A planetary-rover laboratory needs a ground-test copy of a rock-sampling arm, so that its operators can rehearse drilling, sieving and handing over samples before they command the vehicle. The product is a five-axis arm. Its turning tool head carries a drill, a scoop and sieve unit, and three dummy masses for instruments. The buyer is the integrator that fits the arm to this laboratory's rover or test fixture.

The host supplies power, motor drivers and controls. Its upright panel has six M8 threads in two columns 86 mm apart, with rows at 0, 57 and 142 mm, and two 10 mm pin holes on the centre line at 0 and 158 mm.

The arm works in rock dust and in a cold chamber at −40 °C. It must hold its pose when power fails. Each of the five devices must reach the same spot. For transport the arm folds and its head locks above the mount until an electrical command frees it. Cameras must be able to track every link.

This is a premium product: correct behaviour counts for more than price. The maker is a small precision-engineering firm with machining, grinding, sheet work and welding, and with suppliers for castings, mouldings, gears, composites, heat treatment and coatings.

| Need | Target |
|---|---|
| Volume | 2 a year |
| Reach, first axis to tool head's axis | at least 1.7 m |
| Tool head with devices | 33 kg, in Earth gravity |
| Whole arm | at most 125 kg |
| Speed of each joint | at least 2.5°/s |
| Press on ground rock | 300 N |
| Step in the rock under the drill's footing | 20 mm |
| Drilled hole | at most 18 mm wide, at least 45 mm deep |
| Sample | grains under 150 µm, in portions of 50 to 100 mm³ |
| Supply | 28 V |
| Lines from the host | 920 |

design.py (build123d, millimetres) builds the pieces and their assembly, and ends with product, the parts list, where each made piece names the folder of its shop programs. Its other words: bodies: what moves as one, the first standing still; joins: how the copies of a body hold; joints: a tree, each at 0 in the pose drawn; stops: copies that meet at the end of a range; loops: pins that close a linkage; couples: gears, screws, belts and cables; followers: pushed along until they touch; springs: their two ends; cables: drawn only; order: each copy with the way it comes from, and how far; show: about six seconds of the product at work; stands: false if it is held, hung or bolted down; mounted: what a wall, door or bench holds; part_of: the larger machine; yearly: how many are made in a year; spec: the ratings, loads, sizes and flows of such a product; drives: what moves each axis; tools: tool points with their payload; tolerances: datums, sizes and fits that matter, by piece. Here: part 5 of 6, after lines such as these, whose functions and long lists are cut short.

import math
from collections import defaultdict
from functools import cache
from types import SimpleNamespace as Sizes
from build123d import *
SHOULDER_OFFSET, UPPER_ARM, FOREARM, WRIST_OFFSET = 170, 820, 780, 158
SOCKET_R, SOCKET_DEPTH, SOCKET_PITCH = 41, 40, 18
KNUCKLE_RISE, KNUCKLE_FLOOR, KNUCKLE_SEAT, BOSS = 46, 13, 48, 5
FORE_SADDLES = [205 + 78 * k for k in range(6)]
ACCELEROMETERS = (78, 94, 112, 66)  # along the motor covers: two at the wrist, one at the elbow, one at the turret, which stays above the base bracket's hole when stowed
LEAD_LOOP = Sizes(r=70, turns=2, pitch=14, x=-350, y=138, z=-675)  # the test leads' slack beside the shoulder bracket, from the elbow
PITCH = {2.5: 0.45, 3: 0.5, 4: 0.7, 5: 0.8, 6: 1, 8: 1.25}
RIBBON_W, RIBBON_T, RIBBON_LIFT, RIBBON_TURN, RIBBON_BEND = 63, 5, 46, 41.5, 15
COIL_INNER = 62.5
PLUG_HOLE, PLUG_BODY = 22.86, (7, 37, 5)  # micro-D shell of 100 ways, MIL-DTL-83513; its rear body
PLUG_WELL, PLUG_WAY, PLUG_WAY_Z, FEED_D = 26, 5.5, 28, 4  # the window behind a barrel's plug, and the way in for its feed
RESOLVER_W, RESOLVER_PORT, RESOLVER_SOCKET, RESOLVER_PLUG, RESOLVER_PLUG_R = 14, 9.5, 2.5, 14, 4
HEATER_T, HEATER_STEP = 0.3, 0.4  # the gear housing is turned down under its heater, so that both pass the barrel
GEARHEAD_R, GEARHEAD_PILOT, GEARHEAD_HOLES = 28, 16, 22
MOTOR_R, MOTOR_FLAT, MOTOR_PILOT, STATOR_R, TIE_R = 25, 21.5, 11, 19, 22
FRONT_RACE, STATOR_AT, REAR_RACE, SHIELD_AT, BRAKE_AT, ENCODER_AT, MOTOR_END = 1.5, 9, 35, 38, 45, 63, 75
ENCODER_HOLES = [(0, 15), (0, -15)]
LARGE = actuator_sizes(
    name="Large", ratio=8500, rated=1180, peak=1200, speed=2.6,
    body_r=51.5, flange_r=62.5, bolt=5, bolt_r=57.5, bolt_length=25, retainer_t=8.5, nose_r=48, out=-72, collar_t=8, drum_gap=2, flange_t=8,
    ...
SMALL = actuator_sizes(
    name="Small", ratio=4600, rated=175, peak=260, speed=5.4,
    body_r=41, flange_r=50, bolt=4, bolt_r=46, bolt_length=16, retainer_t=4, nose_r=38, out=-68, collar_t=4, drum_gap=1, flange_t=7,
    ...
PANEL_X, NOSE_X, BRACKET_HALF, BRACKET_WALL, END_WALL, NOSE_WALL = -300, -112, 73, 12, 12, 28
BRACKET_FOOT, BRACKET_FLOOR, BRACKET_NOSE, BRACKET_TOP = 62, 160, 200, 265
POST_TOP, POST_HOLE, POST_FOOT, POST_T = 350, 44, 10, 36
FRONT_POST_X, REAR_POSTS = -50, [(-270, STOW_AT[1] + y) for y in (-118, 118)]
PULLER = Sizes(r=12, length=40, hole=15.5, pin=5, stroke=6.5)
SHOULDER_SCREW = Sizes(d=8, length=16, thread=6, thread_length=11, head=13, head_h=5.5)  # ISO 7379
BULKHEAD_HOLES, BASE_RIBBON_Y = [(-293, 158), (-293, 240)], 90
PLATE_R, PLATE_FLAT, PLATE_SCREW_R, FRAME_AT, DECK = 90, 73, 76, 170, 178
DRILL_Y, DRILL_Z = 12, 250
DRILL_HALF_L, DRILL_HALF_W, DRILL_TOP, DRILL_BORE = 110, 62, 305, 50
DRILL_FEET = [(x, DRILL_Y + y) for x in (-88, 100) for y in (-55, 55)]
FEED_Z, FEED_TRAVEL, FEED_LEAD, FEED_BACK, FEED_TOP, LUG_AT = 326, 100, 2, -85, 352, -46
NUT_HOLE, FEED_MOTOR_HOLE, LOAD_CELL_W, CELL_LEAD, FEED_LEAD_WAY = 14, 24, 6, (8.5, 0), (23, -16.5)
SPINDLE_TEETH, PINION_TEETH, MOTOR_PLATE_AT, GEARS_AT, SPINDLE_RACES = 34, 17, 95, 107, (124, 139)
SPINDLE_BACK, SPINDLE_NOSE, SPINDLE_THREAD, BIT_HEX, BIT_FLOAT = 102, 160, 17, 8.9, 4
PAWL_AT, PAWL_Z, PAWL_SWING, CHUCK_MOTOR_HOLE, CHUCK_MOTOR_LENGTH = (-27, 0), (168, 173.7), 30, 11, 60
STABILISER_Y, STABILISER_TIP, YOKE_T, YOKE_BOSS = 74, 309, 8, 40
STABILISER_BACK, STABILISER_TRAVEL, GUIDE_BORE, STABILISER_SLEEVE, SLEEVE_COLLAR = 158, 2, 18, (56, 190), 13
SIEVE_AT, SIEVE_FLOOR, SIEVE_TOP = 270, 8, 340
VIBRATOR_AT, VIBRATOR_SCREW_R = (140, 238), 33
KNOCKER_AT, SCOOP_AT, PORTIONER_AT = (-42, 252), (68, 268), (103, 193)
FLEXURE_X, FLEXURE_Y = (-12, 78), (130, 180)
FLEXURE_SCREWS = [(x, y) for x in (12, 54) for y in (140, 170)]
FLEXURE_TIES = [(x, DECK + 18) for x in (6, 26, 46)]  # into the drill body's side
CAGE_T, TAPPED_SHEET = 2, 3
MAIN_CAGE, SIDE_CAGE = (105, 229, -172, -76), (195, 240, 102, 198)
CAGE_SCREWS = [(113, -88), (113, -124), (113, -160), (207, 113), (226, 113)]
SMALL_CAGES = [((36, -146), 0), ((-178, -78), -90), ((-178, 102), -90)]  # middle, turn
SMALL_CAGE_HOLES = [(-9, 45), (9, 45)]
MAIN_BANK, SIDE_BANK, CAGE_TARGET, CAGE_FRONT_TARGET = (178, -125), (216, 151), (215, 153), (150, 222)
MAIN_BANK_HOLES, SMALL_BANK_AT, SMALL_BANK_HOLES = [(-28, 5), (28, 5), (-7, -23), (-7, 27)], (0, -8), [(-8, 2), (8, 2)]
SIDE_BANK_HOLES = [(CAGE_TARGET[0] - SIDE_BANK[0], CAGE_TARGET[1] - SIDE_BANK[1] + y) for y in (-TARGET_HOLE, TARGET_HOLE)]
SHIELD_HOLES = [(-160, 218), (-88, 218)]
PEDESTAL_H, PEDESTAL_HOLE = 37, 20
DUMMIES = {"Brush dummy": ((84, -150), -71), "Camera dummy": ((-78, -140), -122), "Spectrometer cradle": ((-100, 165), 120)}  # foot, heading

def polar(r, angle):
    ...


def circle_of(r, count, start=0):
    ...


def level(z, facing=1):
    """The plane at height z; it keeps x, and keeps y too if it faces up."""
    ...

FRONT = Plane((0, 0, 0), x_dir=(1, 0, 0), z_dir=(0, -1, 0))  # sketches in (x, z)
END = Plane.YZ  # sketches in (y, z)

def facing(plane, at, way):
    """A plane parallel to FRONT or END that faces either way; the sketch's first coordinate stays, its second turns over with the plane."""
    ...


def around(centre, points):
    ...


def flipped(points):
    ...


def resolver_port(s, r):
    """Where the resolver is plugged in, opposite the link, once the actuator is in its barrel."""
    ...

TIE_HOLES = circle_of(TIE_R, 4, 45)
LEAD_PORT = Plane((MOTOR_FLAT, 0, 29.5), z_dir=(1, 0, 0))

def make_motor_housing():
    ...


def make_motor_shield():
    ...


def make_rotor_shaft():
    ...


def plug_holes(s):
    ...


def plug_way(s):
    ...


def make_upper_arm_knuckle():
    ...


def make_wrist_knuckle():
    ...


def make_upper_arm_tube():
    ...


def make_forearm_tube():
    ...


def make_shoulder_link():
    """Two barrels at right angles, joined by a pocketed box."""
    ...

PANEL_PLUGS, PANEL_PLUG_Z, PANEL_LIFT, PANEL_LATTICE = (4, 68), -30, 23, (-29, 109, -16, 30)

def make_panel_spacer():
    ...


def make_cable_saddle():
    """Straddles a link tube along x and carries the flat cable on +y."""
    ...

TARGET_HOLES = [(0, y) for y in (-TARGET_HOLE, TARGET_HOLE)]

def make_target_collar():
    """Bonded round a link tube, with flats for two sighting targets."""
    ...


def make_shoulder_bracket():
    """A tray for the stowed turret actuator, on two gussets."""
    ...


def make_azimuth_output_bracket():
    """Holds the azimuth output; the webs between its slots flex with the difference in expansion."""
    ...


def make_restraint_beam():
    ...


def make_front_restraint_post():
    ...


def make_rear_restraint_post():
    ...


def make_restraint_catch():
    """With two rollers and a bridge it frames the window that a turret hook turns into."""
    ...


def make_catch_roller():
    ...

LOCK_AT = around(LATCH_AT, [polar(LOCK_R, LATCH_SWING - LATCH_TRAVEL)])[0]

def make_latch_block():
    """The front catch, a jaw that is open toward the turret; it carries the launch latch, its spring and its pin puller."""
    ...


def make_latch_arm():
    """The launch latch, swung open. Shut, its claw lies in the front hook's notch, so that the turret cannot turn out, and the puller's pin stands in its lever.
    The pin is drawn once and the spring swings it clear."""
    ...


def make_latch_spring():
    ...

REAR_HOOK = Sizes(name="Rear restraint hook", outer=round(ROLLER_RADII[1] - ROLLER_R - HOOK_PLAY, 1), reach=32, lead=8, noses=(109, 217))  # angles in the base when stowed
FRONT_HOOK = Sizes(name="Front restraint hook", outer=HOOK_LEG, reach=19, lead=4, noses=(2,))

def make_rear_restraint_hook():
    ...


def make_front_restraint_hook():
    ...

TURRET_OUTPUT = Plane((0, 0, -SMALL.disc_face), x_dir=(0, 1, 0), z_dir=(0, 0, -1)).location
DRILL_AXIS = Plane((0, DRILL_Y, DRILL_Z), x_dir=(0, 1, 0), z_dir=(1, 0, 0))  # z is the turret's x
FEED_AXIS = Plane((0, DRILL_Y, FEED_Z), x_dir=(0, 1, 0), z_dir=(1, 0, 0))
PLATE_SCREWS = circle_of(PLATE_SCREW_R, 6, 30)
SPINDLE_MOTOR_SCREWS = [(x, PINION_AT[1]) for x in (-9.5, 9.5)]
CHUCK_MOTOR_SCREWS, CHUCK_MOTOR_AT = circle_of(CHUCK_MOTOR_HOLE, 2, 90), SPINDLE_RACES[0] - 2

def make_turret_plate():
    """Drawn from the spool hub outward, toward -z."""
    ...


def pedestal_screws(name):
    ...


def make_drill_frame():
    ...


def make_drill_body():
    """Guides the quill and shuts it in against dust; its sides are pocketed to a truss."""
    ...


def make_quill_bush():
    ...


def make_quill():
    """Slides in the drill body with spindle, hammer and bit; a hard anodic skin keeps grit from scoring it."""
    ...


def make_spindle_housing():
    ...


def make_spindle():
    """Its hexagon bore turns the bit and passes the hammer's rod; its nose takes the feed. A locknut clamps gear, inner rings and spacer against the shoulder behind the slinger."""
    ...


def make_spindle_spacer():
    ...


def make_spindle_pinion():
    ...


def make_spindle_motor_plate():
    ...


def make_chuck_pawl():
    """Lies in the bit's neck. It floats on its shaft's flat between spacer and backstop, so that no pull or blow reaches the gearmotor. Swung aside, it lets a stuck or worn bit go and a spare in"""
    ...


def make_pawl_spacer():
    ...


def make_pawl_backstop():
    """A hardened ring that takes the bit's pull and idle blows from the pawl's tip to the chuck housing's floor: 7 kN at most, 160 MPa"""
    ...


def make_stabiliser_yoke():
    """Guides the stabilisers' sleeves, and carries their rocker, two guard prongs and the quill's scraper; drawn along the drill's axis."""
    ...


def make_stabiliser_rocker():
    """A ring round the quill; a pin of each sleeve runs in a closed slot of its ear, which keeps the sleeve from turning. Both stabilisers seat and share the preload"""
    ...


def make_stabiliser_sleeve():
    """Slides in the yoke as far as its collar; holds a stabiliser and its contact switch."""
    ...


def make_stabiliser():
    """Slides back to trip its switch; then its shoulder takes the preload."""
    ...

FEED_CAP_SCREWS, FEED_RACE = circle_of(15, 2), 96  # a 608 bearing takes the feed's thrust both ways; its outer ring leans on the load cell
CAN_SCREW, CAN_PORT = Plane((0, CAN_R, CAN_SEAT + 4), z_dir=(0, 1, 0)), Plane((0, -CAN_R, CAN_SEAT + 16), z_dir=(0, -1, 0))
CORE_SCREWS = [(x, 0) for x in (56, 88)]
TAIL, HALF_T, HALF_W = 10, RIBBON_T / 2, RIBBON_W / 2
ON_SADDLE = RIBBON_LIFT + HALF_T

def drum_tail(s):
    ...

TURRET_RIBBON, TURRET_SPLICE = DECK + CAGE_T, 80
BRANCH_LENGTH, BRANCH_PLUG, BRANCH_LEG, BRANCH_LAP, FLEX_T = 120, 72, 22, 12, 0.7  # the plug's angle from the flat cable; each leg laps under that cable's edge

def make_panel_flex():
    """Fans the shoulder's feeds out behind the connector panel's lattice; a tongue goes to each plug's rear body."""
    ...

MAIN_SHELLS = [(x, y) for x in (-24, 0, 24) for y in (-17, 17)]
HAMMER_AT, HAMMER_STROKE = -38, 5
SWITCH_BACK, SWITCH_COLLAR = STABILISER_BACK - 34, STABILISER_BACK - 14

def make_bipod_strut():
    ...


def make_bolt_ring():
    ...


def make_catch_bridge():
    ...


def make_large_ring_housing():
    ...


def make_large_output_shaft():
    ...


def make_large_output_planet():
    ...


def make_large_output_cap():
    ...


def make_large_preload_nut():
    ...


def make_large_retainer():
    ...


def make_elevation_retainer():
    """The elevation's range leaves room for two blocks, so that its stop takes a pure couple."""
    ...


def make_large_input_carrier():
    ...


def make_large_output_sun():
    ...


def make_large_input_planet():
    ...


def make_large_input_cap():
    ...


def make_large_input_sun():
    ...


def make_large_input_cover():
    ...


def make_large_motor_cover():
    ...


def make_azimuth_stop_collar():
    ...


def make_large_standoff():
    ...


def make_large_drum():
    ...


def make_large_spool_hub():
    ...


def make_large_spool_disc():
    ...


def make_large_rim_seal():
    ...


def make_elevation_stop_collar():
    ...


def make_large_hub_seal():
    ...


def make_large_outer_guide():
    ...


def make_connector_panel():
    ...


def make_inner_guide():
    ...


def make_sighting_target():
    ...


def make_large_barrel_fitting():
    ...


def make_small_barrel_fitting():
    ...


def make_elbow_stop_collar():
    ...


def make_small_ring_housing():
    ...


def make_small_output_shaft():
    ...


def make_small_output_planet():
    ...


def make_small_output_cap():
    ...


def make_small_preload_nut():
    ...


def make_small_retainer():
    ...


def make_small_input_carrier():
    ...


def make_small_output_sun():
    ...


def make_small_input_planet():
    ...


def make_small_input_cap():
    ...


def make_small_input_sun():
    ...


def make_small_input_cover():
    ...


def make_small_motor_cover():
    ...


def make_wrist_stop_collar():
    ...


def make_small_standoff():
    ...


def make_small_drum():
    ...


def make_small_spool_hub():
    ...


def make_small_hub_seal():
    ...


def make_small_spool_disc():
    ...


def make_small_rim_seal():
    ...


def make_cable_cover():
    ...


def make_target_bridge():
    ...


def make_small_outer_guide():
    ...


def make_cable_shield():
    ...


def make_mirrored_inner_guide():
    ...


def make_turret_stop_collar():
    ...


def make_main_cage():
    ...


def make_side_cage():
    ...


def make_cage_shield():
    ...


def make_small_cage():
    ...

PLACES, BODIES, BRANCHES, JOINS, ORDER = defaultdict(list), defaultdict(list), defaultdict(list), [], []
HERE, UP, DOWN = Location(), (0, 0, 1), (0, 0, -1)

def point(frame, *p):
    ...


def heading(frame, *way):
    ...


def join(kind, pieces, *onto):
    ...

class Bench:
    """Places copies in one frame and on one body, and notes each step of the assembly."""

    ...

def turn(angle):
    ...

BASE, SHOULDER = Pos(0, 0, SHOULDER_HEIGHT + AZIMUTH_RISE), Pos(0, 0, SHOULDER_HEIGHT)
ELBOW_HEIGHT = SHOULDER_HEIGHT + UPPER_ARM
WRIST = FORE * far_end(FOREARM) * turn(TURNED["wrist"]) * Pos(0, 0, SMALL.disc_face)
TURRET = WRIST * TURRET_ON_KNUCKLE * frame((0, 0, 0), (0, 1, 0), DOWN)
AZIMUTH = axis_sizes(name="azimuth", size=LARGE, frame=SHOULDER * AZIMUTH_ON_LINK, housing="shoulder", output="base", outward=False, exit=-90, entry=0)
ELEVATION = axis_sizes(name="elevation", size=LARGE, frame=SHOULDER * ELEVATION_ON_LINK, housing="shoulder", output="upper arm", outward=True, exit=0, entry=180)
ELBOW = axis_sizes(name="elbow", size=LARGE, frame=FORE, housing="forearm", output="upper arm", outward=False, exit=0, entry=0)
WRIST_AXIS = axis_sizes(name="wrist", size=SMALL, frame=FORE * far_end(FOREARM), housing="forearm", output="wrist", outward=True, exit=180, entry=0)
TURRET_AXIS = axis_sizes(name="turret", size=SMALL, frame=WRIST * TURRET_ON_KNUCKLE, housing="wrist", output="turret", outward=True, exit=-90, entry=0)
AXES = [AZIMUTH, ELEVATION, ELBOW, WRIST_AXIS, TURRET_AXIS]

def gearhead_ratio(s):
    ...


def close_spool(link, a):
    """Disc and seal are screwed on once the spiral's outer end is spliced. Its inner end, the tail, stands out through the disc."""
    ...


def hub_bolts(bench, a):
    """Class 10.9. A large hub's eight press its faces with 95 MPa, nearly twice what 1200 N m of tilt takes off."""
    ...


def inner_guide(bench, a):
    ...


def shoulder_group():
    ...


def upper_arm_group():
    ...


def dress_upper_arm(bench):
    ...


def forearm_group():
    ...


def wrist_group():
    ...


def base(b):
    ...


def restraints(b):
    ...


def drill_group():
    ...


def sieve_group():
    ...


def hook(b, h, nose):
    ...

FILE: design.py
def turret(b):
    b.put("Turret plate", UP, 30, [TURRET_OUTPUT])
    hub_bolts(b, TURRET_AXIS)
    b.put("Drill frame", UP, 30, [Pos(0, 0, FRAME_AT)])
    b.screw("Flat", 6, 16, level(DECK), PLATE_SCREWS)
    hook(b, REAR_HOOK, REAR_HOOK.noses[1])
    hook(b, FRONT_HOOK, *FRONT_HOOK.noses)
    floor = level(DECK + CAGE_T)
    cages = b.put("Main cage", UP, 30, [Pos(0, 0, DECK)]) + b.put("Side cage", UP, 30, [Pos(0, 0, DECK)])
    b.screw("Cap", 4, 10, floor, CAGE_SCREWS)
    join("glue", b.at(END.offset(SIDE_CAGE[1]).location).put("Sighting target", UP, 15, [Pos(*CAGE_FRONT_TARGET)]), cages[1])
    shield = b.at(END.offset(MAIN_CAGE[1]).location)
    shield.put("Cage shield", UP, 20)
    shield.screw("Cap", 3, 5, level(-CAGE_T, -1), flipped(SHIELD_HOLES))
    for at, angle in SMALL_CAGES:
        c = b.at(Pos(*at, DECK) * turn(angle))
        c.put("Small cage", UP, 30)
        c.screw("Cap", 4, 10, level(CAGE_T), SMALL_CAGE_HOLES)
        c.put("Small connector bank", UP, 60, [Pos(*SMALL_BANK_AT, CAGE_T)])
        c.screw("Button", 3, 8, level(0, -1), flipped(around(SMALL_BANK_AT, SMALL_BANK_HOLES)))
    tail = b.thread("Turret spool tail")
    join("solder", cable := b.thread("Turret cable"), *tail)
    join("glue", cable, *cages)
    top = TURRET_RIBBON + RIBBON_T
    join("solder", b.put("Main connector bank", UP, 70, [Pos(*MAIN_BANK, top)]) + b.put("Side connector bank", UP, 120, [Pos(*SIDE_BANK, top)]), *cable)
    b.screw("Button", 4, 14, level(DECK, -1), flipped(around(MAIN_BANK, MAIN_BANK_HOLES)))
    under = b.at(Pos(*CAGE_TARGET) * level(DECK, -1).location)
    under.put("Sighting target", UP, 15)
    under.screw("Button", 3, 16, level(2), TARGET_HOLES)
    b.take(drill_group(), "drill", UP, 130)
    for x, y in DRILL_FEET:  # brought in from the side, over the turret's drum
        foot = b.at(Pos(x, y) * level(FRAME_AT, -1).location).fit("Cap screw M6x16")
        b.steps.append({"put": foot, "path": [heading(b.frame, 0, 0, -90), heading(b.frame, 2 * x, 0, 0)]})
    b.take(sieve_group(), "sieve unit", UP, 150)
    b.screw("Cap", 6, 70, facing(FRONT, -FLEXURE_Y[0], -1), flipped(FLEXURE_TIES))
    b.screw("Cap", 6, 16, level(FRAME_AT, -1), flipped(FLEXURE_SCREWS))
    for name, (at, angle) in DUMMIES.items():
        foot = b.at(Pos(*at, DECK) * turn(angle))
        foot.put("Dummy pedestal", UP, 30)
        mass = foot.at(Pos(0, 0, PEDESTAL_H))
        mass.put(name, UP, 80)
        b.screw("Cap", 6, 55, level(FRAME_AT, -1), flipped(pedestal_screws(name)))
    mass.put("Spectrometer dummy", (1, 0, 0), 80)
    mass.screw("Cap", 5, 20, level(70), CORE_SCREWS)
    hook(b, REAR_HOOK, REAR_HOOK.noses[0])


def accelerometers(bench):
    seats = [(WRIST_AXIS, Plane((0, -SMALL.cover[0][0], z), z_dir=(0, -1, 0))) for z in ACCELEROMETERS[:2]]
    for a, seat in seats + [(ELBOW, Plane((-LARGE.cover[1][0], 0, ACCELEROMETERS[2]), z_dir=(-1, 0, 0))), (TURRET_AXIS, Plane((0, SMALL.cover[0][0], ACCELEROMETERS[3]), z_dir=(0, 1, 0)))]:
        join("glue", Bench(a.frame * seat.location, a.housing, bench.steps).put("Accelerometer", UP, 15), a.cover)


def motor_targets(bench):
    for a in (ELEVATION, ELBOW, WRIST_AXIS, TURRET_AXIS):
        join("glue", Bench(a.frame * Pos(0, 0, a.size.cover[-1][1]), a.housing, bench.steps).put("Sighting target", UP, 15), a.cover)


def whole_arm():
    b = Bench(BASE, "base")
    base(b)
    b.take(shoulder_group(), "shoulder", (0, 0, -1), 60)
    hub_bolts(b, AZIMUTH)
    connector = b.put("Bulkhead connector", (0, 1, 0), 30)
    b.screw("Cap", 4, 12, facing(FRONT, -BRACKET_HALF - 5, -1), flipped(BULKHEAD_HOLES))
    join("solder", b.thread("Base cable"), AZIMUTH.tail, *connector)
    inner_guide(b, AZIMUTH)
    restraints(b)
    b.take(upper_arm_group(), "upper arm", (0, -1, 0), 60)
    hub_bolts(b, ELEVATION)
    b.take(forearm_group(), "forearm", (0, 1, 0), 60)
    hub_bolts(b, ELBOW)
    dress_upper_arm(b)
    b.take(wrist_group(), "wrist", (0, -1, 0), 60)
    hub_bolts(b, WRIST_AXIS)
    w = Bench(WRIST, "wrist", b.steps)
    join("solder", cable := w.thread("Wrist cable"), WRIST_AXIS.tail, TURRET_AXIS.spiral)
    close_spool(w, TURRET_AXIS)
    join("glue", inner_guide(w, WRIST_AXIS), *cable)  # taped
    turret(Bench(TURRET, "turret", b.steps))
    accelerometers(b)
    motor_targets(b)
    ORDER.extend(b.steps)


whole_arm()


# ================================================================ leads and harnesses
FLAT, KAPTON, HARNESS, TEST_LEAD = "#55260f plastic", "#c8641a plastic", "#d9961e plastic", "#d5262b plastic"
CABLES = []  # each lead is sleeved, and potted where it passes a wall; the potting is not drawn


def lead(d, finish, *runs):
    """A lead through runs of (body, frame, points); it passes each point along the line between its neighbours."""
    way = [(body, Vector(point(place, *p))) for body, place, points in runs for p in points]
    along = [(way[min(k + 1, len(way) - 1)][1] - way[max(k - 1, 0)][1]).normalized() for k in range(len(way))]
    CABLES.append({"d": d, "finish": finish, "through": [[body, [round(v, 1) for v in p], [round(v, 3) for v in t]] for (body, p), t in zip(way, along)]})


def working_turn(a):
    """The innermost turn of flat cable, between a spool's spiral and the tail in its disc."""
    s, start, middle = a.size, a.exit + 90, drum_tail(a.size) - HALF_W
    sweep = (a.turned + a.entry - a.exit) % 360 + 360
    count, r = round(sweep / 40), COIL_INNER - HALF_T - 1
    turns = [(*polar(r - (r - ON_SADDLE) * k / count, start + sweep * k / count), middle) for k in range(1, count)]
    tail = [(*polar(ON_SADDLE, start + sweep), s.disc_face + TAIL + rise) for rise in (8, 0)]
    lead(RIBBON_T, FLAT, (a.housing, a.frame, [(*polar(COIL_INNER + HALF_T, start), middle)] + turns[:count // 2]), (a.output, a.frame, turns[count // 2:] + tail))


def actuator_leads(a, to_notch, to_resolver, side):
    """From the joint's plug through the motor cover's notch to motor, brake, encoder and heaters; round the barrel to the resolver."""
    s, channel = a.size, MOTOR_FLAT + 1.8
    beside = (GEARHEAD_R + min(r for r, z in s.cover if z < s.motor_at + 12 and r > GEARHEAD_R) - 1.5) / 2
    inside = [(s.body_r + 2, s.gearhead_at + 11), (beside + 6, s.gearhead_at + 12), (beside, s.gearhead_at + 22), (beside, s.motor_at - 2), (channel + 3, s.motor_at + 3)]
    under = [(channel, s.motor_at + 9), (channel, s.motor_at + 23)]
    for d, y, end in ((2.6, 0, under + [(MOTOR_FLAT, s.motor_at + LEAD_PORT.origin.Z - 1), (MOTOR_FLAT - 4.5, s.motor_at + LEAD_PORT.origin.Z + 1)]),
                      (1.5, -2.2, under + [(channel, s.motor_at + BRAKE_AT + 4), (18.4, s.motor_at + BRAKE_AT + 12)]),
                      (1.5, 2.2, under + [(channel, s.motor_at + ENCODER_AT - 2), (17.9, s.motor_at + ENCODER_AT + 5)]),
                      (1, 3.7, [(MOTOR_R, s.motor_at + 6)]), (1, -3.7, [(MOTOR_R, s.motor_at + 6)])):
        lead(d, KAPTON, (a.housing, a.frame, [(px, py + y, pz) for px, py, pz in to_notch] + [(x, y, z) for x, z in inside + end]))
    port, r, plug = resolver_port(s, s.barrel_r).origin.Z, s.barrel_r + 7, s.race_r + RESOLVER_PLUG
    arc = [(*polar(s.body_r + 7, side * angle), s.barrel_top + 8) for angle in range(to_resolver[0], 151, 30)]
    lead(4, KAPTON, (a.housing, a.frame, to_resolver[1:] + arc + [(*polar(r, side * 170), s.barrel_top - 12), (-plug - 14, 0, port + 28), (-plug - 16, 0, port + 11), (-plug - 7, 0, port + 1), (-plug, 0, port)]))
    for short, aside in ((10, -3), (16, 3)):
        lead(1.5, KAPTON, (a.housing, a.frame, [(x + aside, y, z) for x, y, z in to_resolver[1:]] + [(*polar(s.tail_r + HEATER_T, side * (to_resolver[0] - short)), s.barrel_top + 7)]))


def joint_leads():
    for a in AXES:
        working_turn(a)
    for a, side in ((ELBOW, 1), (WRIST_AXIS, -1), (TURRET_AXIS, 1)):
        x, top = plug_holes(a.size)[0][0], SOCKET_R + 14
        actuator_leads(a, [(x, 0, top), (x, 0, max(top + 7, a.size.gearhead_at))], [60, (x, 12 * side, top), (x, 18 * side, top + 7), (x - 9, 32 * side, top + 2)], side)
    actuator_leads(AZIMUTH, [(12, -81, 44), (14, -90, 54), (22, -80, 72), (48, -48, 84), (66, -14, 87)], [150, (-4, -81, 44), (-8, -91, 52), (-18, -80, 60), (-36, -50, 54)], -1)
    actuator_leads(ELEVATION, [(102, -30, 81), (96, -24, 90), (72, -4, 90)], [60, (112, -30, 81), (106, -18, 92), (76, 16, 84), (50, 38, 68)], 1)
    fan, edge = LARGE.neck_half + PANEL_LIFT - FLEX_T, LARGE.exit_r + HALF_T
    for behind_panel in ([(100, HALF_W, edge), (94, 50, 78), (83, 58, 50), (79, 59, 22), (56, 59, 10), (30, 60, 4), (18, fan, 2)], [(106, HALF_W, edge), (102, 48, 76), (92, 53, 50), (90, 55, 18), (88, fan, 4)]):
        lead(FEED_D, FLAT, ("shoulder", SHOULDER, behind_panel))

    def into_plug(a):
        x, y, z = plug_way(a.size).origin
        return (a.housing, a.frame, [(x + 6, y + 14, z + 2), (x, y + 3, z), (x, y - 8, z), (x, 23, z), (x, 18, z), (x, 8, z + 1.5), (x, 1, SOCKET_R - PLUG_BODY[2])])

    for a, x, y in ((ELBOW, FORE_SADDLES[0] - 17, 13), (WRIST_AXIS, FOREARM - FORE_SADDLES[5] - 17, -13)):
        neck, half = a.size.neck_x, a.size.neck_half
        lead(FEED_D, KAPTON, ("forearm", a.frame, [(x, y, 41), (x - 22, y, 47), (neck + 62, 14, 49), (neck + 34, 34, 45), (neck + 14, half + 13, 37)]), into_plug(a))
    lead(FEED_D, KAPTON, ("wrist", WRIST, [(66, ON_SADDLE, -KNUCKLE_RISE - HALF_W), (68, 40, -94), (76, 16, -104), (88, -12, -108)]), into_plug(TURRET_AXIS))


def latch_lead():
    x, y, z = FRONT_POST_X + LOCK_AT[0], LOCK_AT[1], POST_TOP - PULLER.length
    deck, side = BRACKET_NOSE + 4, BRACKET_HALF + 8
    lead(3, KAPTON, ("base", BASE, [(x, y, z), (x - 2, y + 1, z - 14), (-72, -42, 262), (-73, -30, deck + 16), (-76, -6, deck), (-92, 40, deck), (-124, side - 3, deck), (-170, side, deck), (PANEL_X + 30, side, deck)]))


def turret_leads():
    def run(d, points, *more):
        lead(d, HARNESS, ("turret", TURRET, points), *more)

    def along_drill(k, back):
        (x, y), side, z = around(MAIN_BANK, MAIN_SHELLS)[k], DRILL_Y - DRILL_HALF_W - 12 - 7 * (k % 2), 290 + 7 * (k // 2)
        return [(x, y, 233), (x - 2, y + 2, 256), (x - 22, y + 18, z - 6), (112, side - 6, z), (60, side, z)] + [(back, side, z)] * (back < 40)

    aft = lambda y: [(-200, -62, 292), (-262, -36, 276), (-282, y - 6, 256), (-268, y, DRILL_Z), (-246, y, DRILL_Z)]
    slack = lambda start: [(*polar(28, start + 60 * k), -228 + 16 * k) for k in range(9)]
    quill = TURRET * DRILL_AXIS.location
    run(5, along_drill(0, -120) + aft(DRILL_Y - 3), ("quill", quill, slack(180) + [(0, 12, HAMMER_AT - 30), (0, 12, HAMMER_AT)]))
    run(5, along_drill(2, -120) + aft(DRILL_Y + 3), ("quill", quill, slack(120) + [(0, -30, HAMMER_AT - 30), (0, -30, HAMMER_AT + 60), (0, -30, MOTOR_PLATE_AT - 58)]))
    run(6, along_drill(4, -120) + [(-200, -48, 316), (-240, -16, 322), (-232, DRILL_Y, 322), (-200, DRILL_Y, 322), (FEED_BACK - 74, DRILL_Y, 322)])
    lead(2, HARNESS, ("quill", quill, [(-5, -29, MOTOR_PLATE_AT - 58), (-12, -27, MOTOR_PLATE_AT - 61.5), (-22, -19, MOTOR_PLATE_AT - 58), (-27, -5, MOTOR_PLATE_AT - 46), (*PAWL_AT, CHUCK_MOTOR_AT - CHUCK_MOTOR_LENGTH)]))
    cell = [(*CELL_LEAD, FEED_RACE - LOAD_CELL_W), (*CELL_LEAD, FEED_RACE - 12), (14, -5, 77), (21.5, -14, 69), (*FEED_LEAD_WAY, 52), (*FEED_LEAD_WAY, FEED_BACK + 10), (*FEED_LEAD_WAY, FEED_BACK - 10)]
    lead(2.5, HARNESS, ("turret", TURRET * FEED_AXIS.location, cell + [(22, -12, FEED_BACK - 72), (16, -6, FEED_BACK - 84), (8, -2, FEED_BACK - 82), (6, 0, FEED_BACK - 74)]))
    tail = lambda side, *xs: [(x, DRILL_Y + side * STABILISER_Y, DRILL_Z) for x in xs]
    switch = lambda side, k: (f"sleeve {k}", TURRET, tail(side, STABILISER_SLEEVE[0] - 18, STABILISER_SLEEVE[0], SWITCH_BACK))
    run(5, along_drill(1, 60) + [(26, -69, 288), (12, -66, 270), (20, -63, 254)], switch(-1, 1))
    run(6, along_drill(3, -10) + [(-42, -64, 340), (-48, -42, 362), (-48, 64, 362), (-40, 88, 340), (-10, 92, 292), (12, 88, 258)], switch(1, 2))
    run(6, along_drill(5, 0) + [(-30, -68, 342), (-39, -44, 363), (-39, 66, 363), (-58, 100, 332), (-62, 132, 250), (-50, 190, 214), (KNOCKER_AT[0], KNOCKER_AT[1] - 30, SIEVE_AT + CAN_PORT.origin.Z), (KNOCKER_AT[0], KNOCKER_AT[1] - 14, SIEVE_AT + CAN_PORT.origin.Z)])
    (x, y), top = SIDE_BANK, 255
    run(5, [(x, y - 17, top), (x - 8, y - 15, top + 12), (x - 26, y - 10, top - 4), (172, y, 214), (140, 174, 204), (PORTIONER_AT[0] + 13, PORTIONER_AT[1] - 5, 204)])
    run(5, [(x, y + 17, top), (x - 10, y + 20, top + 12), (x - 28, y + 36, top), (186, 216, 215), (182, 234, 182), (VIBRATOR_AT[0] + 26, VIBRATOR_AT[1], 172)])
    run(5, [(-210, 102, 226), (-200, 102, 254), (-130, 100, 258), (-58, 118, 226), (-34, 186, 200), (20, 240, 200), (SCOOP_AT[0] - 13, SCOOP_AT[1] - 5, 204)])
    run(6, [(-162, 102, 226), (-160, 106, 262), (-142, 130, 300), (-112, 160, 304), (-104, 172, 285)])  # tied off on the dummies
    run(6, [(-162, -78, 226), (-158, -84, 262), (-134, -112, 298), (-102, -152, 302), (-92, -162, 281)])
    run(6, [(36, -178, 226), (34, -184, 262), (52, -184, 304), (84, -176, 310), (92, -174, 289)])
    level_z = TURRET_RIBBON + HALF_T
    for side, y in ((-1, -78), (1, 102)):
        lead(4, FLAT, ("turret", TURRET, [(RIBBON_LIFT + 7, side * 20, level_z - 3), (20, side * 22, level_z), (-105, side * 24, level_z), (-124, y - side * 22, level_z + 2), (-128, y - side * 4, 190), (-142, y, 192)]))
    lead(4, FLAT, ("turret", TURRET, [(124, -104, level_z), (100, -100, level_z), (72, -86, level_z + 2), (44, -84, 190), (36, -96, 192), (36, -110, 192)]))


def test_leads():
    """Three leads from each accelerometer hang from the elbow to the bulkhead, with a loose coil that pays out as the arm reaches; x, y, z from the elbow."""
    elbow = Pos(SHOULDER_OFFSET, 0, ELBOW_HEIGHT)
    beside_motor = lambda k: [(3.2 * (k - 1), 37, z) for z in (ACCELEROMETERS[3] + 5, 100, 150)] + [(12 + 4 * k, 36 + 2 * k, 188)]  # along the turret's motor cover and round its target
    at_tip = [[(620, -186, 200)], [(620, -195, 194), (575, -195, 221), (556, -195, 199), (575, -185, 180)], [(627, -200, 184), (586, -200, 146), (574, -200, 120), (606, -196, 140), (590, -182, 180)]]
    overhead = [(480, -140, 177), (398, -100, 149), (313, -50, 96), (247, -10, 84), (170, 30, 92), (40, 70, 70), (-38, 96, 40)]
    for k in range(12):
        spread = lambda points, by=3.2: [(px + by * (k % 3 - 1), py + 3.2 * (k // 3), pz + by * (k % 3 - 1)) for px, py, pz in points]
        sag, sway = (-24, -10, 0, 6, 14, 36)[k % 6], (0, -8, 7, -20, 30, 4, -4, 12, -12, 2, 20, -2)[k]
        if k < 3:
            runs = [("wrist", TURRET_AXIS.frame, beside_motor(k)), ("wrist", elbow, at_tip[k]), ("forearm", elbow, spread(overhead))]
        elif k < 9:
            under = [(596, 46, -64), (500, 46, -98 - sag), (370, 46, -126 - sag), (258, 46, -106 - sag / 3), (191, 46, -88), (60, 60, -80), (-40, 92, -52)]
            runs = [("forearm", elbow, [(FOREARM + 3 * (k % 3 - 1), ACCELEROMETERS[k // 3 - 1], -SMALL.cover[0][0] - 10), (FOREARM - 30, 72, -66), (680, 54, -62)] + spread(under))]
        else:
            runs = [("forearm", elbow, [(-LARGE.cover[1][0] - 10, ACCELEROMETERS[2] + 3 * (k - 10), 0)] + [(-44, 104, 50), (-46, 94, 92), (-67, 90, 108), (-86, 90, 87), (-62, 100, 30)] * (k == 9) + spread([(-60, 110, -20)]))]
        hanging = [(-74 + sway, 108, -120), (-78 + sway, 108, -238), (-88 + sway / 3, 108, -383), (-99, 108, -528)]
        if k == 11:
            hanging = [(-40, 84, -80), (-6, 24, -140), (-56, 20, -330), (-100, 70, -528)]
        ring = around((LEAD_LOOP.x, LEAD_LOOP.z), circle_of(LEAD_LOOP.r + 3.2 * (k % 3 - 1), 8, 90))
        loop = [(px, LEAD_LOOP.y + 3.2 * (k // 3) - LEAD_LOOP.pitch * n / len(ring), pz) for n, (px, pz) in enumerate(ring * LEAD_LOOP.turns + ring[:1])]
        lead(3, TEST_LEAD, *runs, ("upper arm", elbow, spread(hanging, 7)), ("base", elbow, spread([(-116, 112, -596), (-170, 120, -612)]) + loop + spread([(-400, 106, -606)]) + [(PANEL_X + 30 - SHOULDER_OFFSET, BRACKET_HALF + 24 + 3.2 * (k // 3), -610 + 3 * (k % 3))]))


joint_leads()
latch_lead()
turret_leads()
test_leads()


# ================================================================ materials, finishes and the list of pieces
TITANIUM = "titanium grade 2"
STRONG_TITANIUM = "titanium grade 5"  # Ti-6Al-4V: the fittings of the three large joints, and the sieve's flexure
GEAR_STEEL = "alloy steel 42CrMo4"
CASE_STEEL = "case-hardening steel 16MnCr5"  # suns and planets
STRONG_ALUMINIUM = "aluminium 7075-T6"
ALUMINIUM, SHEET, STAINLESS, PHENOLIC = "aluminium 6061-T6", "aluminium 5052-H32", "stainless steel 303", "phenolic laminate"
STEEL, BLACKENED, BARE, BRIGHT, COPPER, GOLD = "steel", "blackened steel", "titanium", "aluminium", "copper", "gold"
BLACK, GREY, CAGE, RED, BRONZE, RUST = "#1d1d1c anodised", "#4b4a44 anodised", "#9a978c anodised", "#b4231e anodised", "#86643c anodised", "#7c3a26 anodised"
WHITE, SEAL = "#f4f1ea paint", "#2b2724 plastic"
FLEX = "polyimide flat cable stack 63 x 5, eight cables"
STANDARDS = {"Cap screw": "ISO4762", "Button screw": "ISO7380", "Flat screw": "ISO10642", "Set screw": "ISO4026", "Panel bolt": "ISO4762"}


def made(material, finish, **more):
    return {"material": material, "finish": finish, **more}


def bought(name, finish, grams, **more):
    return {"bought": name, "finish": finish, "grams": grams, **more}


def tapped(points, d, z0, z1):
    return [{"male": False, "d": d, "pitch": PITCH[d], "from": [*p, z0], "to": [*p, z1]} for p in points]


def stud(d, z0, z1):
    return [{"male": True, "d": d, "pitch": PITCH[d], "from": [0, 0, z0], "to": [0, 0, z1]}]


def nut_thread(s, male):
    return [{"male": male, "d": 2 * s.thread_r, "pitch": 1, "from": [0, 0, s.nut_face], "to": [0, 0, s.race_front]}]


def spindle_thread(male):
    return [{"male": male, "d": SPINDLE_THREAD, "pitch": 1, "from": [0, 0, SPINDLE_BACK], "to": [0, 0, GEARS_AT]}]


PIECES = {
    "Shoulder bracket": made(STRONG_ALUMINIUM, BLACK),
    "Azimuth output bracket": made(STRONG_TITANIUM, BARE),
    "Bipod strut": made(STRONG_ALUMINIUM, BRIGHT),
    "Shoulder link": made(STRONG_TITANIUM, BARE),
    "Large ring housing": made(GEAR_STEEL, STEEL),
    "Large output shaft": made(GEAR_STEEL, STEEL, threads=nut_thread(LARGE, True)),
    "Large output planet": made(CASE_STEEL, STEEL),
    "Large output cap": made(GEAR_STEEL, STEEL),
    "Large preload nut": made(GEAR_STEEL, STEEL, threads=nut_thread(LARGE, False)),
    "Large retainer": made(GEAR_STEEL, STEEL),
    "Elevation retainer": made(GEAR_STEEL, STEEL),
    "Large input carrier": made(GEAR_STEEL, STEEL),
    "Large output sun": made(CASE_STEEL, STEEL),
    "Large input planet": made(CASE_STEEL, STEEL),
    "Large input cap": made(GEAR_STEEL, STEEL),
    "Large input sun": made(CASE_STEEL, STEEL),
    "Large input cover": made(GEAR_STEEL, STEEL),
    "Motor housing": made(TITANIUM, BARE),
    "Rotor shaft": made(STAINLESS, STEEL),
    "Motor shield": made(TITANIUM, BARE),
    "Large motor cover": made(ALUMINIUM, BLACK),
    "Azimuth stop collar": made(GEAR_STEEL, STEEL),
    "Large standoff": made(STAINLESS, STEEL),
    "Large drum": made(ALUMINIUM, BLACK),
    "Large spool hub": made(TITANIUM, BARE),
    "Large spool disc": made(ALUMINIUM, BLACK),
    "Large rim seal": made(PHENOLIC, SEAL),
    "Elevation stop collar": made(GEAR_STEEL, STEEL),
    "Large hub seal": made(PHENOLIC, SEAL),
    "Large outer guide": made(SHEET, BLACK),
    "Panel spacer": made(ALUMINIUM, BRIGHT),
    "Connector panel": made(SHEET, BLACK),
    "Inner guide": made(SHEET, BLACK),
    "Restraint beam": made(ALUMINIUM, BLACK),
    "Rear restraint post": made(ALUMINIUM, BLACK),
    "Restraint catch": made(ALUMINIUM, BLACK),
    "Catch roller": made(STAINLESS, STEEL),
    "Catch bridge": made("stainless steel 304", STEEL),
    "Bolt ring": made(GEAR_STEEL, BLACKENED),
    "Rear restraint hook": made(STRONG_ALUMINIUM, GREY),
    "Front restraint hook": made(STRONG_ALUMINIUM, GREY),
    "Front restraint post": made(ALUMINIUM, BLACK),
    "Latch block": made(ALUMINIUM, BLACK),
    "Latch arm": made(ALUMINIUM, BLACK),
    "Latch spring": made("spring steel", STEEL),
    "Upper arm tube": made(TITANIUM, WHITE),
    "Target collar": made(ALUMINIUM, BRIGHT),
    "Upper arm knuckle": made(STRONG_TITANIUM, BARE, inside=BLACK),
    "Sighting target": made(SHEET, BLACK),
    "Cable saddle": made(ALUMINIUM, BRIGHT),
    "Forearm tube": made(TITANIUM, WHITE),
    "Large barrel fitting": made(STRONG_TITANIUM, BARE),
    "Small barrel fitting": made(TITANIUM, BARE),
    "Elbow stop collar": made(GEAR_STEEL, STEEL),
    "Small ring housing": made(GEAR_STEEL, STEEL),
    "Small output shaft": made(GEAR_STEEL, STEEL, threads=nut_thread(SMALL, True)),
    "Small output planet": made(CASE_STEEL, STEEL),
    "Small output cap": made(GEAR_STEEL, STEEL),
    "Small preload nut": made(GEAR_STEEL, STEEL, threads=nut_thread(SMALL, False)),
    "Small retainer": made(GEAR_STEEL, STEEL),
    "Small input carrier": made(GEAR_STEEL, STEEL),
    "Small output sun": made(CASE_STEEL, STEEL),
    "Small input planet": made(CASE_STEEL, STEEL),
    "Small input cap": made(GEAR_STEEL, STEEL),

    "Small input sun": made(CASE_STEEL, STEEL),
    "Small input cover": made(GEAR_STEEL, STEEL),
    "Small motor cover": made(ALUMINIUM, BLACK),
    "Wrist stop collar": made(GEAR_STEEL, STEEL),
    "Small standoff": made(STAINLESS, STEEL),
    "Small drum": made(ALUMINIUM, BLACK),
    "Small spool hub": made(TITANIUM, BARE),
    "Small hub seal": made(PHENOLIC, SEAL),
    "Small spool disc": made(ALUMINIUM, BLACK),
    "Small rim seal": made(PHENOLIC, SEAL),
    "Cable cover": made(SHEET, RUST),
    "Target bridge": made(SHEET, BRIGHT),
    "Small outer guide": made(SHEET, BLACK),
    "Cable shield": made(SHEET, GREY),
    "Mirrored inner guide": made(SHEET, BLACK),
    "Wrist knuckle": made(TITANIUM, BARE, inside=BLACK),
    "Turret stop collar": made(GEAR_STEEL, STEEL),
    "Turret plate": made(ALUMINIUM, GREY),
    "Drill frame": made(ALUMINIUM, GREY),
    "Main cage": made(SHEET, CAGE),
    "Side cage": made(SHEET, CAGE),
    "Cage shield": made(SHEET, BLACK),
    "Small cage": made(SHEET, CAGE),
    "Drill body": made(ALUMINIUM, GREY),
    "Quill bush": made("phosphor bronze", "phosphor bronze"),
    "Stabiliser yoke": made(ALUMINIUM, GREY),
    "Stabiliser rocker": made(STRONG_ALUMINIUM, GREY),
    "Stabiliser sleeve": made(STAINLESS, STEEL),
    "Stabiliser": made(TITANIUM, BARE),
    "Quill": made(STRONG_ALUMINIUM, GREY),
    "Spindle motor plate": made(ALUMINIUM, BRIGHT),
    "Spindle pinion": made(GEAR_STEEL, STEEL),
    "Spindle housing": made(ALUMINIUM, BRIGHT),
    "Spindle": made(GEAR_STEEL, STEEL, threads=spindle_thread(True)),
    "Spindle spacer": made(STAINLESS, STEEL),
    "Chuck pawl": made(GEAR_STEEL, STEEL),
    "Pawl spacer": made("phosphor bronze", "phosphor bronze"),
    "Pawl backstop": made(GEAR_STEEL, STEEL),
    "Spindle gear": made(GEAR_STEEL, STEEL),
    "Chuck housing": made(TITANIUM, BARE),
    "Bit sleeve": made("stainless steel 304", STEEL),
    "Drill bit": made(GEAR_STEEL, STEEL),
    "Feed lug": made(ALUMINIUM, BRIGHT),
    "Feed housing": made(ALUMINIUM, GREY),
    "Feed bearing cap": made(ALUMINIUM, GREY),
    "Feed motor hood": made(ALUMINIUM, BLACK),
    "Aft housing": made(ALUMINIUM, GREY),
    "Sieve housing": made(ALUMINIUM, GREY),
    "Sieve flexure": made(STRONG_TITANIUM, BARE),
    "Knocker": made(GEAR_STEEL, STEEL),
    "Knocker cam": made(GEAR_STEEL, STEEL),
    "Knocker spring": made("spring steel", STEEL),
    "Scoop": made(ALUMINIUM, BLACK),
    "Portioner": made(ALUMINIUM, BRIGHT),
    "Eccentric mass": made(STAINLESS, STEEL),
    "Vibrator can": made(ALUMINIUM, BRONZE),
    "Knocker motor can": made(ALUMINIUM, CAGE),
    "Portion wiper": made(PHENOLIC, SEAL),
    "Portion spout": made("stainless steel 304", STEEL),
    "Transfer tube": made("stainless steel 304", STEEL),
    "Sieve lid": made(ALUMINIUM, BRIGHT),
    "Dummy pedestal": made(ALUMINIUM, BRIGHT),
    "Brush dummy": made(ALUMINIUM, RED),
    "Camera dummy": made(ALUMINIUM, RED),
    "Spectrometer cradle": made(ALUMINIUM, BRIGHT),
    "Spectrometer dummy": made(ALUMINIUM, RED),
    "Pilot bearing outer": {"bought": "BEARING 6800"},
    "Pilot bearing inner": {"bought": "BEARING 6800"},
    "Large output needle bearing": bought("three drawn-cup needle bearings HK1210, 12 x 16 x 10, in a row", STEEL, 16),
    "Large output bearing outer": bought("angular contact ball bearing 71815 AC, 75 x 95 x 10, of a matched set", STEEL, 90),
    "Large output bearing inner": bought("angular contact ball bearing 71815 AC, 75 x 95 x 10, of a matched set", STEEL, 60),
    "Large resolver stator": bought("frameless pancake resolver 75 x 95 x 14 in ground steel sleeves, 7 V 10 kHz", COPPER, 150),
    "Large resolver rotor": bought("frameless pancake resolver 75 x 95 x 14 in ground steel sleeves, 7 V 10 kHz", COPPER, 85),
    "Resolver plug": bought("keyed circular nano plug 8 mm, 7 ways, 1 A", GOLD, 3),
    "Resolver grommet": bought("silicone sleeve grommet 8 x 11 x 5", "black rubber", 0.3, material="silicone"),
    "Feed grommet": bought("silicone sleeve grommet 4 x 5.5 x 25", "black rubber", 0.4, material="silicone"),
    "Motor wave washer": bought("wave spring washer 13.6 x 15.8 for a 688 bearing, 20 N", STEEL, 0.1, material="spring steel", flexible=True),
    "Short spring post": bought("grooved spring post M4, 10 high", STEEL, 2, threads=stud(4, 0, -8)),
    "Long spring post": bought("grooved spring post M4, 30 high", STEEL, 5, threads=stud(4, 0, -8)),
    "Pin puller": bought("bistable solenoid pin puller 24 mm, 28 V 2 A pulse, 5 mm pin, 40 N", BLACKENED, 105),
    "Puller pin": bought("bistable solenoid pin puller 24 mm, 28 V 2 A pulse, 5 mm pin, 40 N", STEEL, 13),
    "Shoulder screw": bought("shoulder screw 8 x 16, M6, ISO 7379", STEEL, 14, threads=stud(SHOULDER_SCREW.thread, 0, -SHOULDER_SCREW.thread_length)),
    "Large lip seal": bought("spring-loaded PTFE lip seal 72 x 84 x 6", "white plastic", 12, material="PTFE"),
    "Large input needle bearing": bought("drawn-cup needle bearing HK1214-2RS, 12 x 16 x 14", STEEL, 8),
    "Large gearhead case": bought(f"planetary gearbox 56 mm, ratio {gearhead_ratio(LARGE)}, 60 N m", STEEL, 480, threads=tapped(circle_of(GEARHEAD_HOLES, 4), 4, 0, 8) + tapped(TIE_HOLES, 3, LARGE.gearhead, LARGE.gearhead - 9)),
    "Large gearhead output": bought(f"planetary gearbox 56 mm, ratio {gearhead_ratio(LARGE)}, 60 N m", STEEL, 260),
    "Large gearhead input": bought(f"planetary gearbox 56 mm, ratio {gearhead_ratio(LARGE)}, 60 N m", STEEL, 55),
    "Motor stator": bought("frameless brushless motor 38 x 15, 28 V 100 W, 0.21 N m rated", COPPER, 90),
    "Motor heater": bought("polyimide film heater 28 V 6 W with thermostat and Pt1000 sensor", KAPTON, 3, flexible=True),
    "Motor rotor": bought("frameless brushless motor 38 x 15, 28 V 100 W, 0.21 N m rated", STEEL, 32),
    "Motor bearing outer": {"bought": "BEARING 688"},
    "Motor bearing inner": {"bought": "BEARING 688"},
    "Brake body": bought("spring-applied brake 37 mm, 0.4 N m, two coils 28 V 8 W", STEEL, 110, threads=tapped(ENCODER_HOLES, 2.5, ENCODER_AT, ENCODER_AT - 6)),
    "Brake disc": bought("spring-applied brake 37 mm, 0.4 N m, two coils 28 V 8 W", STEEL, 18),
    "Encoder body": bought("magnetic commutation encoder 36 mm, 5 V", "black plastic", 16),
    "Encoder wheel": bought("magnetic commutation encoder 36 mm, 5 V", STEEL, 4),
    "Large gearbox heater": bought("polyimide film heater 28 V 20 W with thermostat and Pt1000 sensor", KAPTON, 6, flexible=True),
    "Large spool bearing outer": bought("thin-section four-point ball bearing 70 x 86 x 8", STEEL, 53),
    "Large spool bearing inner": bought("thin-section four-point ball bearing 70 x 86 x 8", STEEL, 35),
    "Large cable spiral": bought(FLEX, FLAT, 700, material="polyimide"),
    "Shoulder cable": bought(FLEX, FLAT, 90, material="polyimide"),
    "Joint plug": bought("micro-D connector pair, 100 ways, 3 A", GOLD, 25),
    "Bulkhead connector": bought("bulkhead connector block, 920 ways, 3 A", BRIGHT, 450),
    "Spool tail": bought(FLEX, FLAT, 35, material="polyimide"),
    "Turret spool tail": bought(FLEX, FLAT, 30, material="polyimide"),
    "Base cable": bought(FLEX, FLAT, 225, material="polyimide"),
    "Flex branch": bought("polyimide flex circuit branch", FLAT, 5, flexible=True),
    "Inline plug": bought("micro-D connector pair, 31 ways, 3 A", GOLD, 12),
    "Flex tab": bought("polyimide flex circuit tab", FLAT, 4, flexible=True),
    "Short flex branch": bought("short polyimide flex circuit branch", FLAT, 4, flexible=True),
    "Panel flex": bought("polyimide flex circuit fan", FLAT, 7, flexible=True),
    "Flex band": bought("polyimide flex circuit band", FLAT, 3, flexible=True),
    "Small output needle bearing": bought("three drawn-cup needle bearings HK0808, 8 x 12 x 8, in a row", STEEL, 13),
    "Small output bearing outer": bought("angular contact ball bearing 71811, 55 x 72 x 9", STEEL, 48),
    "Small output bearing inner": bought("angular contact ball bearing 71811, 55 x 72 x 9", STEEL, 35),
    "Small resolver stator": bought("frameless pancake resolver 55 x 72 x 14 in ground steel sleeves, 7 V 10 kHz", COPPER, 90),
    "Small resolver rotor": bought("frameless pancake resolver 55 x 72 x 14 in ground steel sleeves, 7 V 10 kHz", COPPER, 60),
    "Small lip seal": bought("spring-loaded PTFE lip seal 52 x 62 x 5", "white plastic", 7, material="PTFE"),
    "Small input needle bearing": bought("drawn-cup needle bearing HK0812-2RS, 8 x 12 x 12", STEEL, 7),
    "Small gearhead case": bought(f"planetary gearbox 56 mm, ratio {gearhead_ratio(SMALL)}, 15 N m", STEEL, 370, threads=tapped(circle_of(GEARHEAD_HOLES, 4), 4, 0, 8) + tapped(TIE_HOLES, 3, SMALL.gearhead, SMALL.gearhead - 9)),
    "Small gearhead output": bought(f"planetary gearbox 56 mm, ratio {gearhead_ratio(SMALL)}, 15 N m", STEEL, 170),
    "Small gearhead input": bought(f"planetary gearbox 56 mm, ratio {gearhead_ratio(SMALL)}, 15 N m", STEEL, 55),
    "Small gearbox heater": bought("polyimide film heater 28 V 9 W with thermostat and Pt1000 sensor", KAPTON, 5, flexible=True),
    "Small cable spiral": bought(FLEX, FLAT, 390, material="polyimide"),
    "Forearm cable": bought(FLEX, FLAT, 450, material="polyimide"),
    "Upper arm cable": bought(FLEX, FLAT, 370, material="polyimide"),
    "Small spool bearing outer": bought("thin-section four-point ball bearing 60 x 76 x 8", STEEL, 46),
    "Small spool bearing inner": bought("thin-section four-point ball bearing 60 x 76 x 8", STEEL, 30),
    "Wrist cable": bought(FLEX, FLAT, 60, material="polyimide"),
    "Small connector bank": bought("bank of two micro-D connectors with backshells", FLAT, 130, threads=tapped(SMALL_BANK_HOLES, 3, 0, 9)),
    "Turret cable": bought(FLEX, FLAT, 250, material="polyimide"),
    "Main connector bank": bought("bank of six micro-D connectors with backshells", BRIGHT, 380, threads=tapped(MAIN_BANK_HOLES, 4, 0, 9)),
    "Side connector bank": bought("bank of four micro-D connectors with backshells", FLAT, 170, threads=tapped(SIDE_BANK_HOLES, 3, 0, 9)),
    "Contact switch": bought("plunger contact switch 14 mm, 5 V, 20 N spring, trips at 1 mm of 4", STEEL, 18),
    "Switch plunger": bought("plunger contact switch 14 mm, 5 V, 20 N spring, trips at 1 mm of 4", STEEL, 6, threads=stud(4, STABILISER_BACK, STABILISER_BACK + 6)),
    "Quill scraper": bought("spring-loaded PTFE rod scraper 92 x 100 x 5", "white plastic", 13, material="PTFE"),
    "Breather": bought("sintered stainless breather M5, 5 um", STEEL, 3, threads=stud(5, 0, -5)),
    "Guard prong": bought("hardened and ground shaft 8 h6, cut to 120", STEEL, 47),
    "Hammer magnet": bought("voice-coil actuator 78 mm with return springs, 28 V 80 W", STEEL, 1850),
    "Hammer": bought("voice-coil actuator 78 mm with return springs, 28 V 80 W", COPPER, 400),
    "Spindle gearmotor": bought("brushless motor 26 mm, 28 V 60 W, with planetary gears and encoder", STEEL, 190, threads=tapped([(x, 0) for x, _ in SPINDLE_MOTOR_SCREWS], 3, 0, -6)),
    "Spindle gearmotor shaft": bought("brushless motor 26 mm, 28 V 60 W, with planetary gears and encoder", STEEL, 9),
    "Spindle bearing outer": {"bought": "BEARING 6804"},
    "Spindle bearing inner": {"bought": "BEARING 6804"},
    "Pinion bearing outer": {"bought": "BEARING 625"},
    "Pinion bearing inner": {"bought": "BEARING 625"},
    "Feed screw": bought("ball screw 10 x 2 with flanged nut", STEEL, 110, threads=stud(8, FEED_RACE + 7, FEED_RACE + 12)),
    "Feed nut": bought("ball screw 10 x 2 with flanged nut", STEEL, 54),
    "Feed load cell": bought("ring load cell 22 x 11 x 6, 1 kN, 350 ohm bridge, 5 V", STEEL, 12),
    "Feed gearmotor case": bought("brushless motor 32 mm, 28 V 20 W, with planetary gears 4:1, brake and encoder, 0.15 N m rated, 0.25 stalled", GREY, 300),
    "Feed gearmotor shaft": bought("brushless motor 32 mm, 28 V 20 W, with planetary gears 4:1, brake and encoder, 0.15 N m rated, 0.25 stalled", STEEL, 12),
    "Spindle locknut": bought("locknut KM3, M17 x 1, DIN 981", STEEL, 13, threads=spindle_thread(False)),
    "Chuck gearmotor": bought("brushless motor 16 mm, 28 V 5 W, with planetary gears, brake and encoder, 0.3 N m", STEEL, 65),
    "Chuck gearmotor shaft": bought("brushless motor 16 mm, 28 V 5 W, with planetary gears, brake and encoder, 0.3 N m", STEEL, 13),
    "Carbide insert": {"bought": "tungsten carbide insert for a 16 mm rock bit, 4 thick, 130 degree point", "finish": "blackened steel"},
    "Knocker anvil": bought("hardened rest button 10 x 3 with 6 m6 shank", STEEL, 3),
    "Feed bearing outer": {"bought": "BEARING 608"},
    "Feed bearing inner": {"bought": "BEARING 608"},
    "Feed locknut": {"bought": "ISO4035 M8"},
    "Gearmotor case": bought("brushless motor 32 mm, 28 V 20 W, with planetary gears, brake and encoder", GREY, 340),
    "Gearmotor shaft": bought("brushless motor 32 mm, 28 V 20 W, with planetary gears, brake and encoder", STEEL, 12),
    "Heated gearmotor case": bought("brushless motor 32 mm, 28 V 20 W, with planetary gears, brake, encoder and film heater", KAPTON, 340),
    "Heated gearmotor shaft": bought("brushless motor 32 mm, 28 V 20 W, with planetary gears, brake, encoder and film heater", STEEL, 12),
    "Vibrator motor": bought("brushless motor 52 mm, 28 V 100 W, with encoder", BLACK, 1150, threads=tapped(circle_of(VIBRATOR_SCREW_R, 4, 45), 3, 0, -9.5)),
    "Vibrator shaft": bought("brushless motor 52 mm, 28 V 100 W, with encoder", STEEL, 16),
    "Vibrator heater": bought("polyimide film heater 28 V 9 W with thermostat and Pt1000 sensor", KAPTON, 4, flexible=True),
    "Coarse sieve": bought("framed stainless sieve mesh, 1 mm", STEEL, 12),
    "Fine sieve": bought("framed stainless sieve mesh, 150 um", STEEL, 18),
    "Accelerometer": bought("three-axis accelerometer, 10 mm cube", BRIGHT, 4),
}
for piece in PLACES:
    kind, _, size = piece.rpartition(" ")
    if kind in STANDARDS:
        PIECES[piece] = {"bought": f"{STANDARDS[kind]} {size}", **({"hosted": True} if kind == "Panel bolt" else {})}
    elif kind == "Hardened pin":
        d, length = map(int, size.split("x"))
        PIECES[piece] = bought(f"hardened dowel pin {d} m6 x {length}, ISO 8734", STEEL, round(0.0062 * d * d * length, 1))
    elif "bought" not in PIECES[piece]:
        PIECES[piece]["folder"] = piece.lower().replace(" ", "_")
for size in (LARGE, SMALL):
    PIECES[f"Cap screw M{size.hub_bolt}x{size.hub_bolt_length}"]["finish"] = BLACKENED

REAMED_TOGETHER = {  # each piece's pin holes are reamed through those of its mates; they then stay a set
    "Large output shaft": ["Large output cap", "Azimuth stop collar", "Elevation stop collar", "Elbow stop collar"],
    "Small output shaft": ["Small output cap", "Wrist stop collar", "Turret stop collar"],
    "Large input carrier": ["Large input cap"],
    "Small input carrier": ["Small input cap"],
    "Large spool hub": ["Azimuth output bracket", "Upper arm knuckle"],
    "Small spool hub": ["Wrist knuckle", "Turret plate"],
}


def copies(name, shape):
    return [place * shape for place in PLACES[name]]


if __name__ == "__main__":
    assembly = Compound(children=[
        *copies("Shoulder bracket", make_shoulder_bracket()),  # Shoulder bracket
        *copies("Azimuth output bracket", make_azimuth_output_bracket()),  # Azimuth output bracket
        *copies("Bipod strut", make_bipod_strut()),  # Bipod strut
        *copies("Shoulder link", make_shoulder_link()),  # Shoulder link
        *copies("Large ring housing", make_large_ring_housing()),  # Large ring housing
        *copies("Large output shaft", make_large_output_shaft()),  # Large output shaft
        *copies("Large output planet", make_large_output_planet()),  # Large output planet
        *copies("Large output cap", make_large_output_cap()),  # Large output cap
        *copies("Large preload nut", make_large_preload_nut()),  # Large preload nut
        *copies("Large retainer", make_large_retainer()),  # Large retainer
        *copies("Elevation retainer", make_elevation_retainer()),  # Elevation retainer
        *copies("Large input carrier", make_large_input_carrier()),  # Large input carrier
        *copies("Large output sun", make_large_output_sun()),  # Large output sun
        *copies("Large input planet", make_large_input_planet()),  # Large input planet
        *copies("Large input cap", make_large_input_cap()),  # Large input cap
        *copies("Large input sun", make_large_input_sun()),  # Large input sun
        *copies("Large input cover", make_large_input_cover()),  # Large input cover
        *copies("Motor housing", make_motor_housing()),  # Motor housing
        *copies("Rotor shaft", make_rotor_shaft()),  # Rotor shaft
        *copies("Motor shield", make_motor_shield()),  # Motor shield
        *copies("Large motor cover", make_large_motor_cover()),  # Large motor cover
        *copies("Azimuth stop collar", make_azimuth_stop_collar()),  # Azimuth stop collar
        *copies("Large standoff", make_large_standoff()),  # Large standoff
        *copies("Large drum", make_large_drum()),  # Large drum
        *copies("Large spool hub", make_large_spool_hub()),  # Large spool hub
        *copies("Large spool disc", make_large_spool_disc()),  # Large spool disc
        *copies("Large rim seal", make_large_rim_seal()),  # Large rim seal
        *copies("Elevation stop collar", make_elevation_stop_collar()),  # Elevation stop collar
        *copies("Large hub seal", make_large_hub_seal()),  # Large hub seal
        *copies("Large outer guide", make_large_outer_guide()),  # Large outer guide
        *copies("Panel spacer", make_panel_spacer()),  # Panel spacer
        *copies("Connector panel", make_connector_panel()),  # Connector panel
        *copies("Panel flex", make_panel_flex()),  # Panel flex
        *copies("Inner guide", make_inner_guide()),  # Inner guide
        *copies("Restraint beam", make_restraint_beam()),  # Restraint beam
        *copies("Rear restraint post", make_rear_restraint_post()),  # Rear restraint post
        *copies("Restraint catch", make_restraint_catch()),  # Restraint catch
        *copies("Catch roller", make_catch_roller()),  # Catch roller
        *copies("Catch bridge", make_catch_bridge()),  # Catch bridge
        *copies("Bolt ring", make_bolt_ring()),  # Bolt ring
        *copies("Rear restraint hook", make_rear_restraint_hook()),  # Rear restraint hook
        *copies("Front restraint hook", make_front_restraint_hook()),  # Front restraint hook
        *copies("Front restraint post", make_front_restraint_post()),  # Front restraint post
        *copies("Latch block", make_latch_block()),  # Latch block
        *copies("Latch arm", make_latch_arm()),  # Latch arm
        *copies("Latch spring", make_latch_spring()),  # Latch spring
        *copies("Upper arm tube", make_upper_arm_tube()),  # Upper arm tube
        *copies("Target collar", make_target_collar()),  # Target collar
        *copies("Upper arm knuckle", make_upper_arm_knuckle()),  # Upper arm knuckle
        *copies("Sighting target", make_sighting_target()),  # Sighting target
        *copies("Cable saddle", make_cable_saddle()),  # Cable saddle
        *copies("Forearm tube", make_forearm_tube()),  # Forearm tube
        *copies("Large barrel fitting", make_large_barrel_fitting()),  # Large barrel fitting
        *copies("Small barrel fitting", make_small_barrel_fitting()),  # Small barrel fitting
        *copies("Elbow stop collar", make_elbow_stop_collar()),  # Elbow stop collar
        *copies("Small ring housing", make_small_ring_housing()),  # Small ring housing
        *copies("Small output shaft", make_small_output_shaft()),  # Small output shaft
        *copies("Small output planet", make_small_output_planet()),  # Small output planet
        *copies("Small output cap", make_small_output_cap()),  # Small output cap
        *copies("Small preload nut", make_small_preload_nut()),  # Small preload nut
        *copies("Small retainer", make_small_retainer()),  # Small retainer
        *copies("Small input carrier", make_small_input_carrier()),  # Small input carrier
        *copies("Small output sun", make_small_output_sun()),  # Small output sun
        *copies("Small input planet", make_small_input_planet()),  # Small input planet
        *copies("Small input cap", make_small_input_cap()),  # Small input cap
        *copies("Small input sun", make_small_input_sun()),  # Small input sun
        *copies("Small input cover", make_small_input_cover()),  # Small input cover
        *copies("Small motor cover", make_small_motor_cover()),  # Small motor cover
        *copies("Wrist stop collar", make_wrist_stop_collar()),  # Wrist stop collar
        *copies("Small standoff", make_small_standoff()),  # Small standoff
        *copies("Small drum", make_small_drum()),  # Small drum
        *copies("Small spool hub", make_small_spool_hub()),  # Small spool hub
        *copies("Small hub seal", make_small_hub_seal()),  # Small hub seal
        *copies("Small spool disc", make_small_spool_disc()),  # Small spool disc
        *copies("Small rim seal", make_small_rim_seal()),  # Small rim seal
        *copies("Cable cover", make_cable_cover()),  # Cable cover
        *copies("Target bridge", make_target_bridge()),  # Target bridge
        *copies("Small outer guide", make_small_outer_guide()),  # Small outer guide
        *copies("Cable shield", make_cable_shield()),  # Cable shield
        *copies("Mirrored inner guide", make_mirrored_inner_guide()),  # Mirrored inner guide
        *copies("Wrist knuckle", make_wrist_knuckle()),  # Wrist knuckle
        *copies("Turret stop collar", make_turret_stop_collar()),  # Turret stop collar
        *copies("Turret plate", make_turret_plate()),  # Turret plate
        *copies("Drill frame", make_drill_frame()),  # Drill frame
        *copies("Main cage", make_main_cage()),  # Main cage
        *copies("Side cage", make_side_cage()),  # Side cage
        *copies("Cage shield", make_cage_shield()),  # Cage shield
        *copies("Small cage", make_small_cage()),  # Small cage
        *copies("Drill body", make_drill_body()),  # Drill body
        *copies("Quill bush", make_quill_bush()),  # Quill bush
        *copies("Stabiliser yoke", make_stabiliser_yoke()),  # Stabiliser yoke
        *copies("Stabiliser rocker", make_stabiliser_rocker()),  # Stabiliser rocker
        *copies("Stabiliser sleeve", make_stabiliser_sleeve()),  # Stabiliser sleeve
        *copies("Stabiliser", make_stabiliser()),  # Stabiliser
        *copies("Quill", make_quill()),  # Quill
        *copies("Spindle motor plate", make_spindle_motor_plate()),  # Spindle motor plate
        *copies("Spindle pinion", make_spindle_pinion()),  # Spindle pinion
        *copies("Spindle housing", make_spindle_housing()),  # Spindle housing
        *copies("Spindle", make_spindle()),  # Spindle
        *copies("Spindle spacer", make_spindle_spacer()),  # Spindle spacer
        *copies("Chuck pawl", make_chuck_pawl()),  # Chuck pawl
        *copies("Pawl spacer", make_pawl_spacer()),  # Pawl spacer
        *copies("Pawl backstop", make_pawl_backstop()),  # Pawl backstop
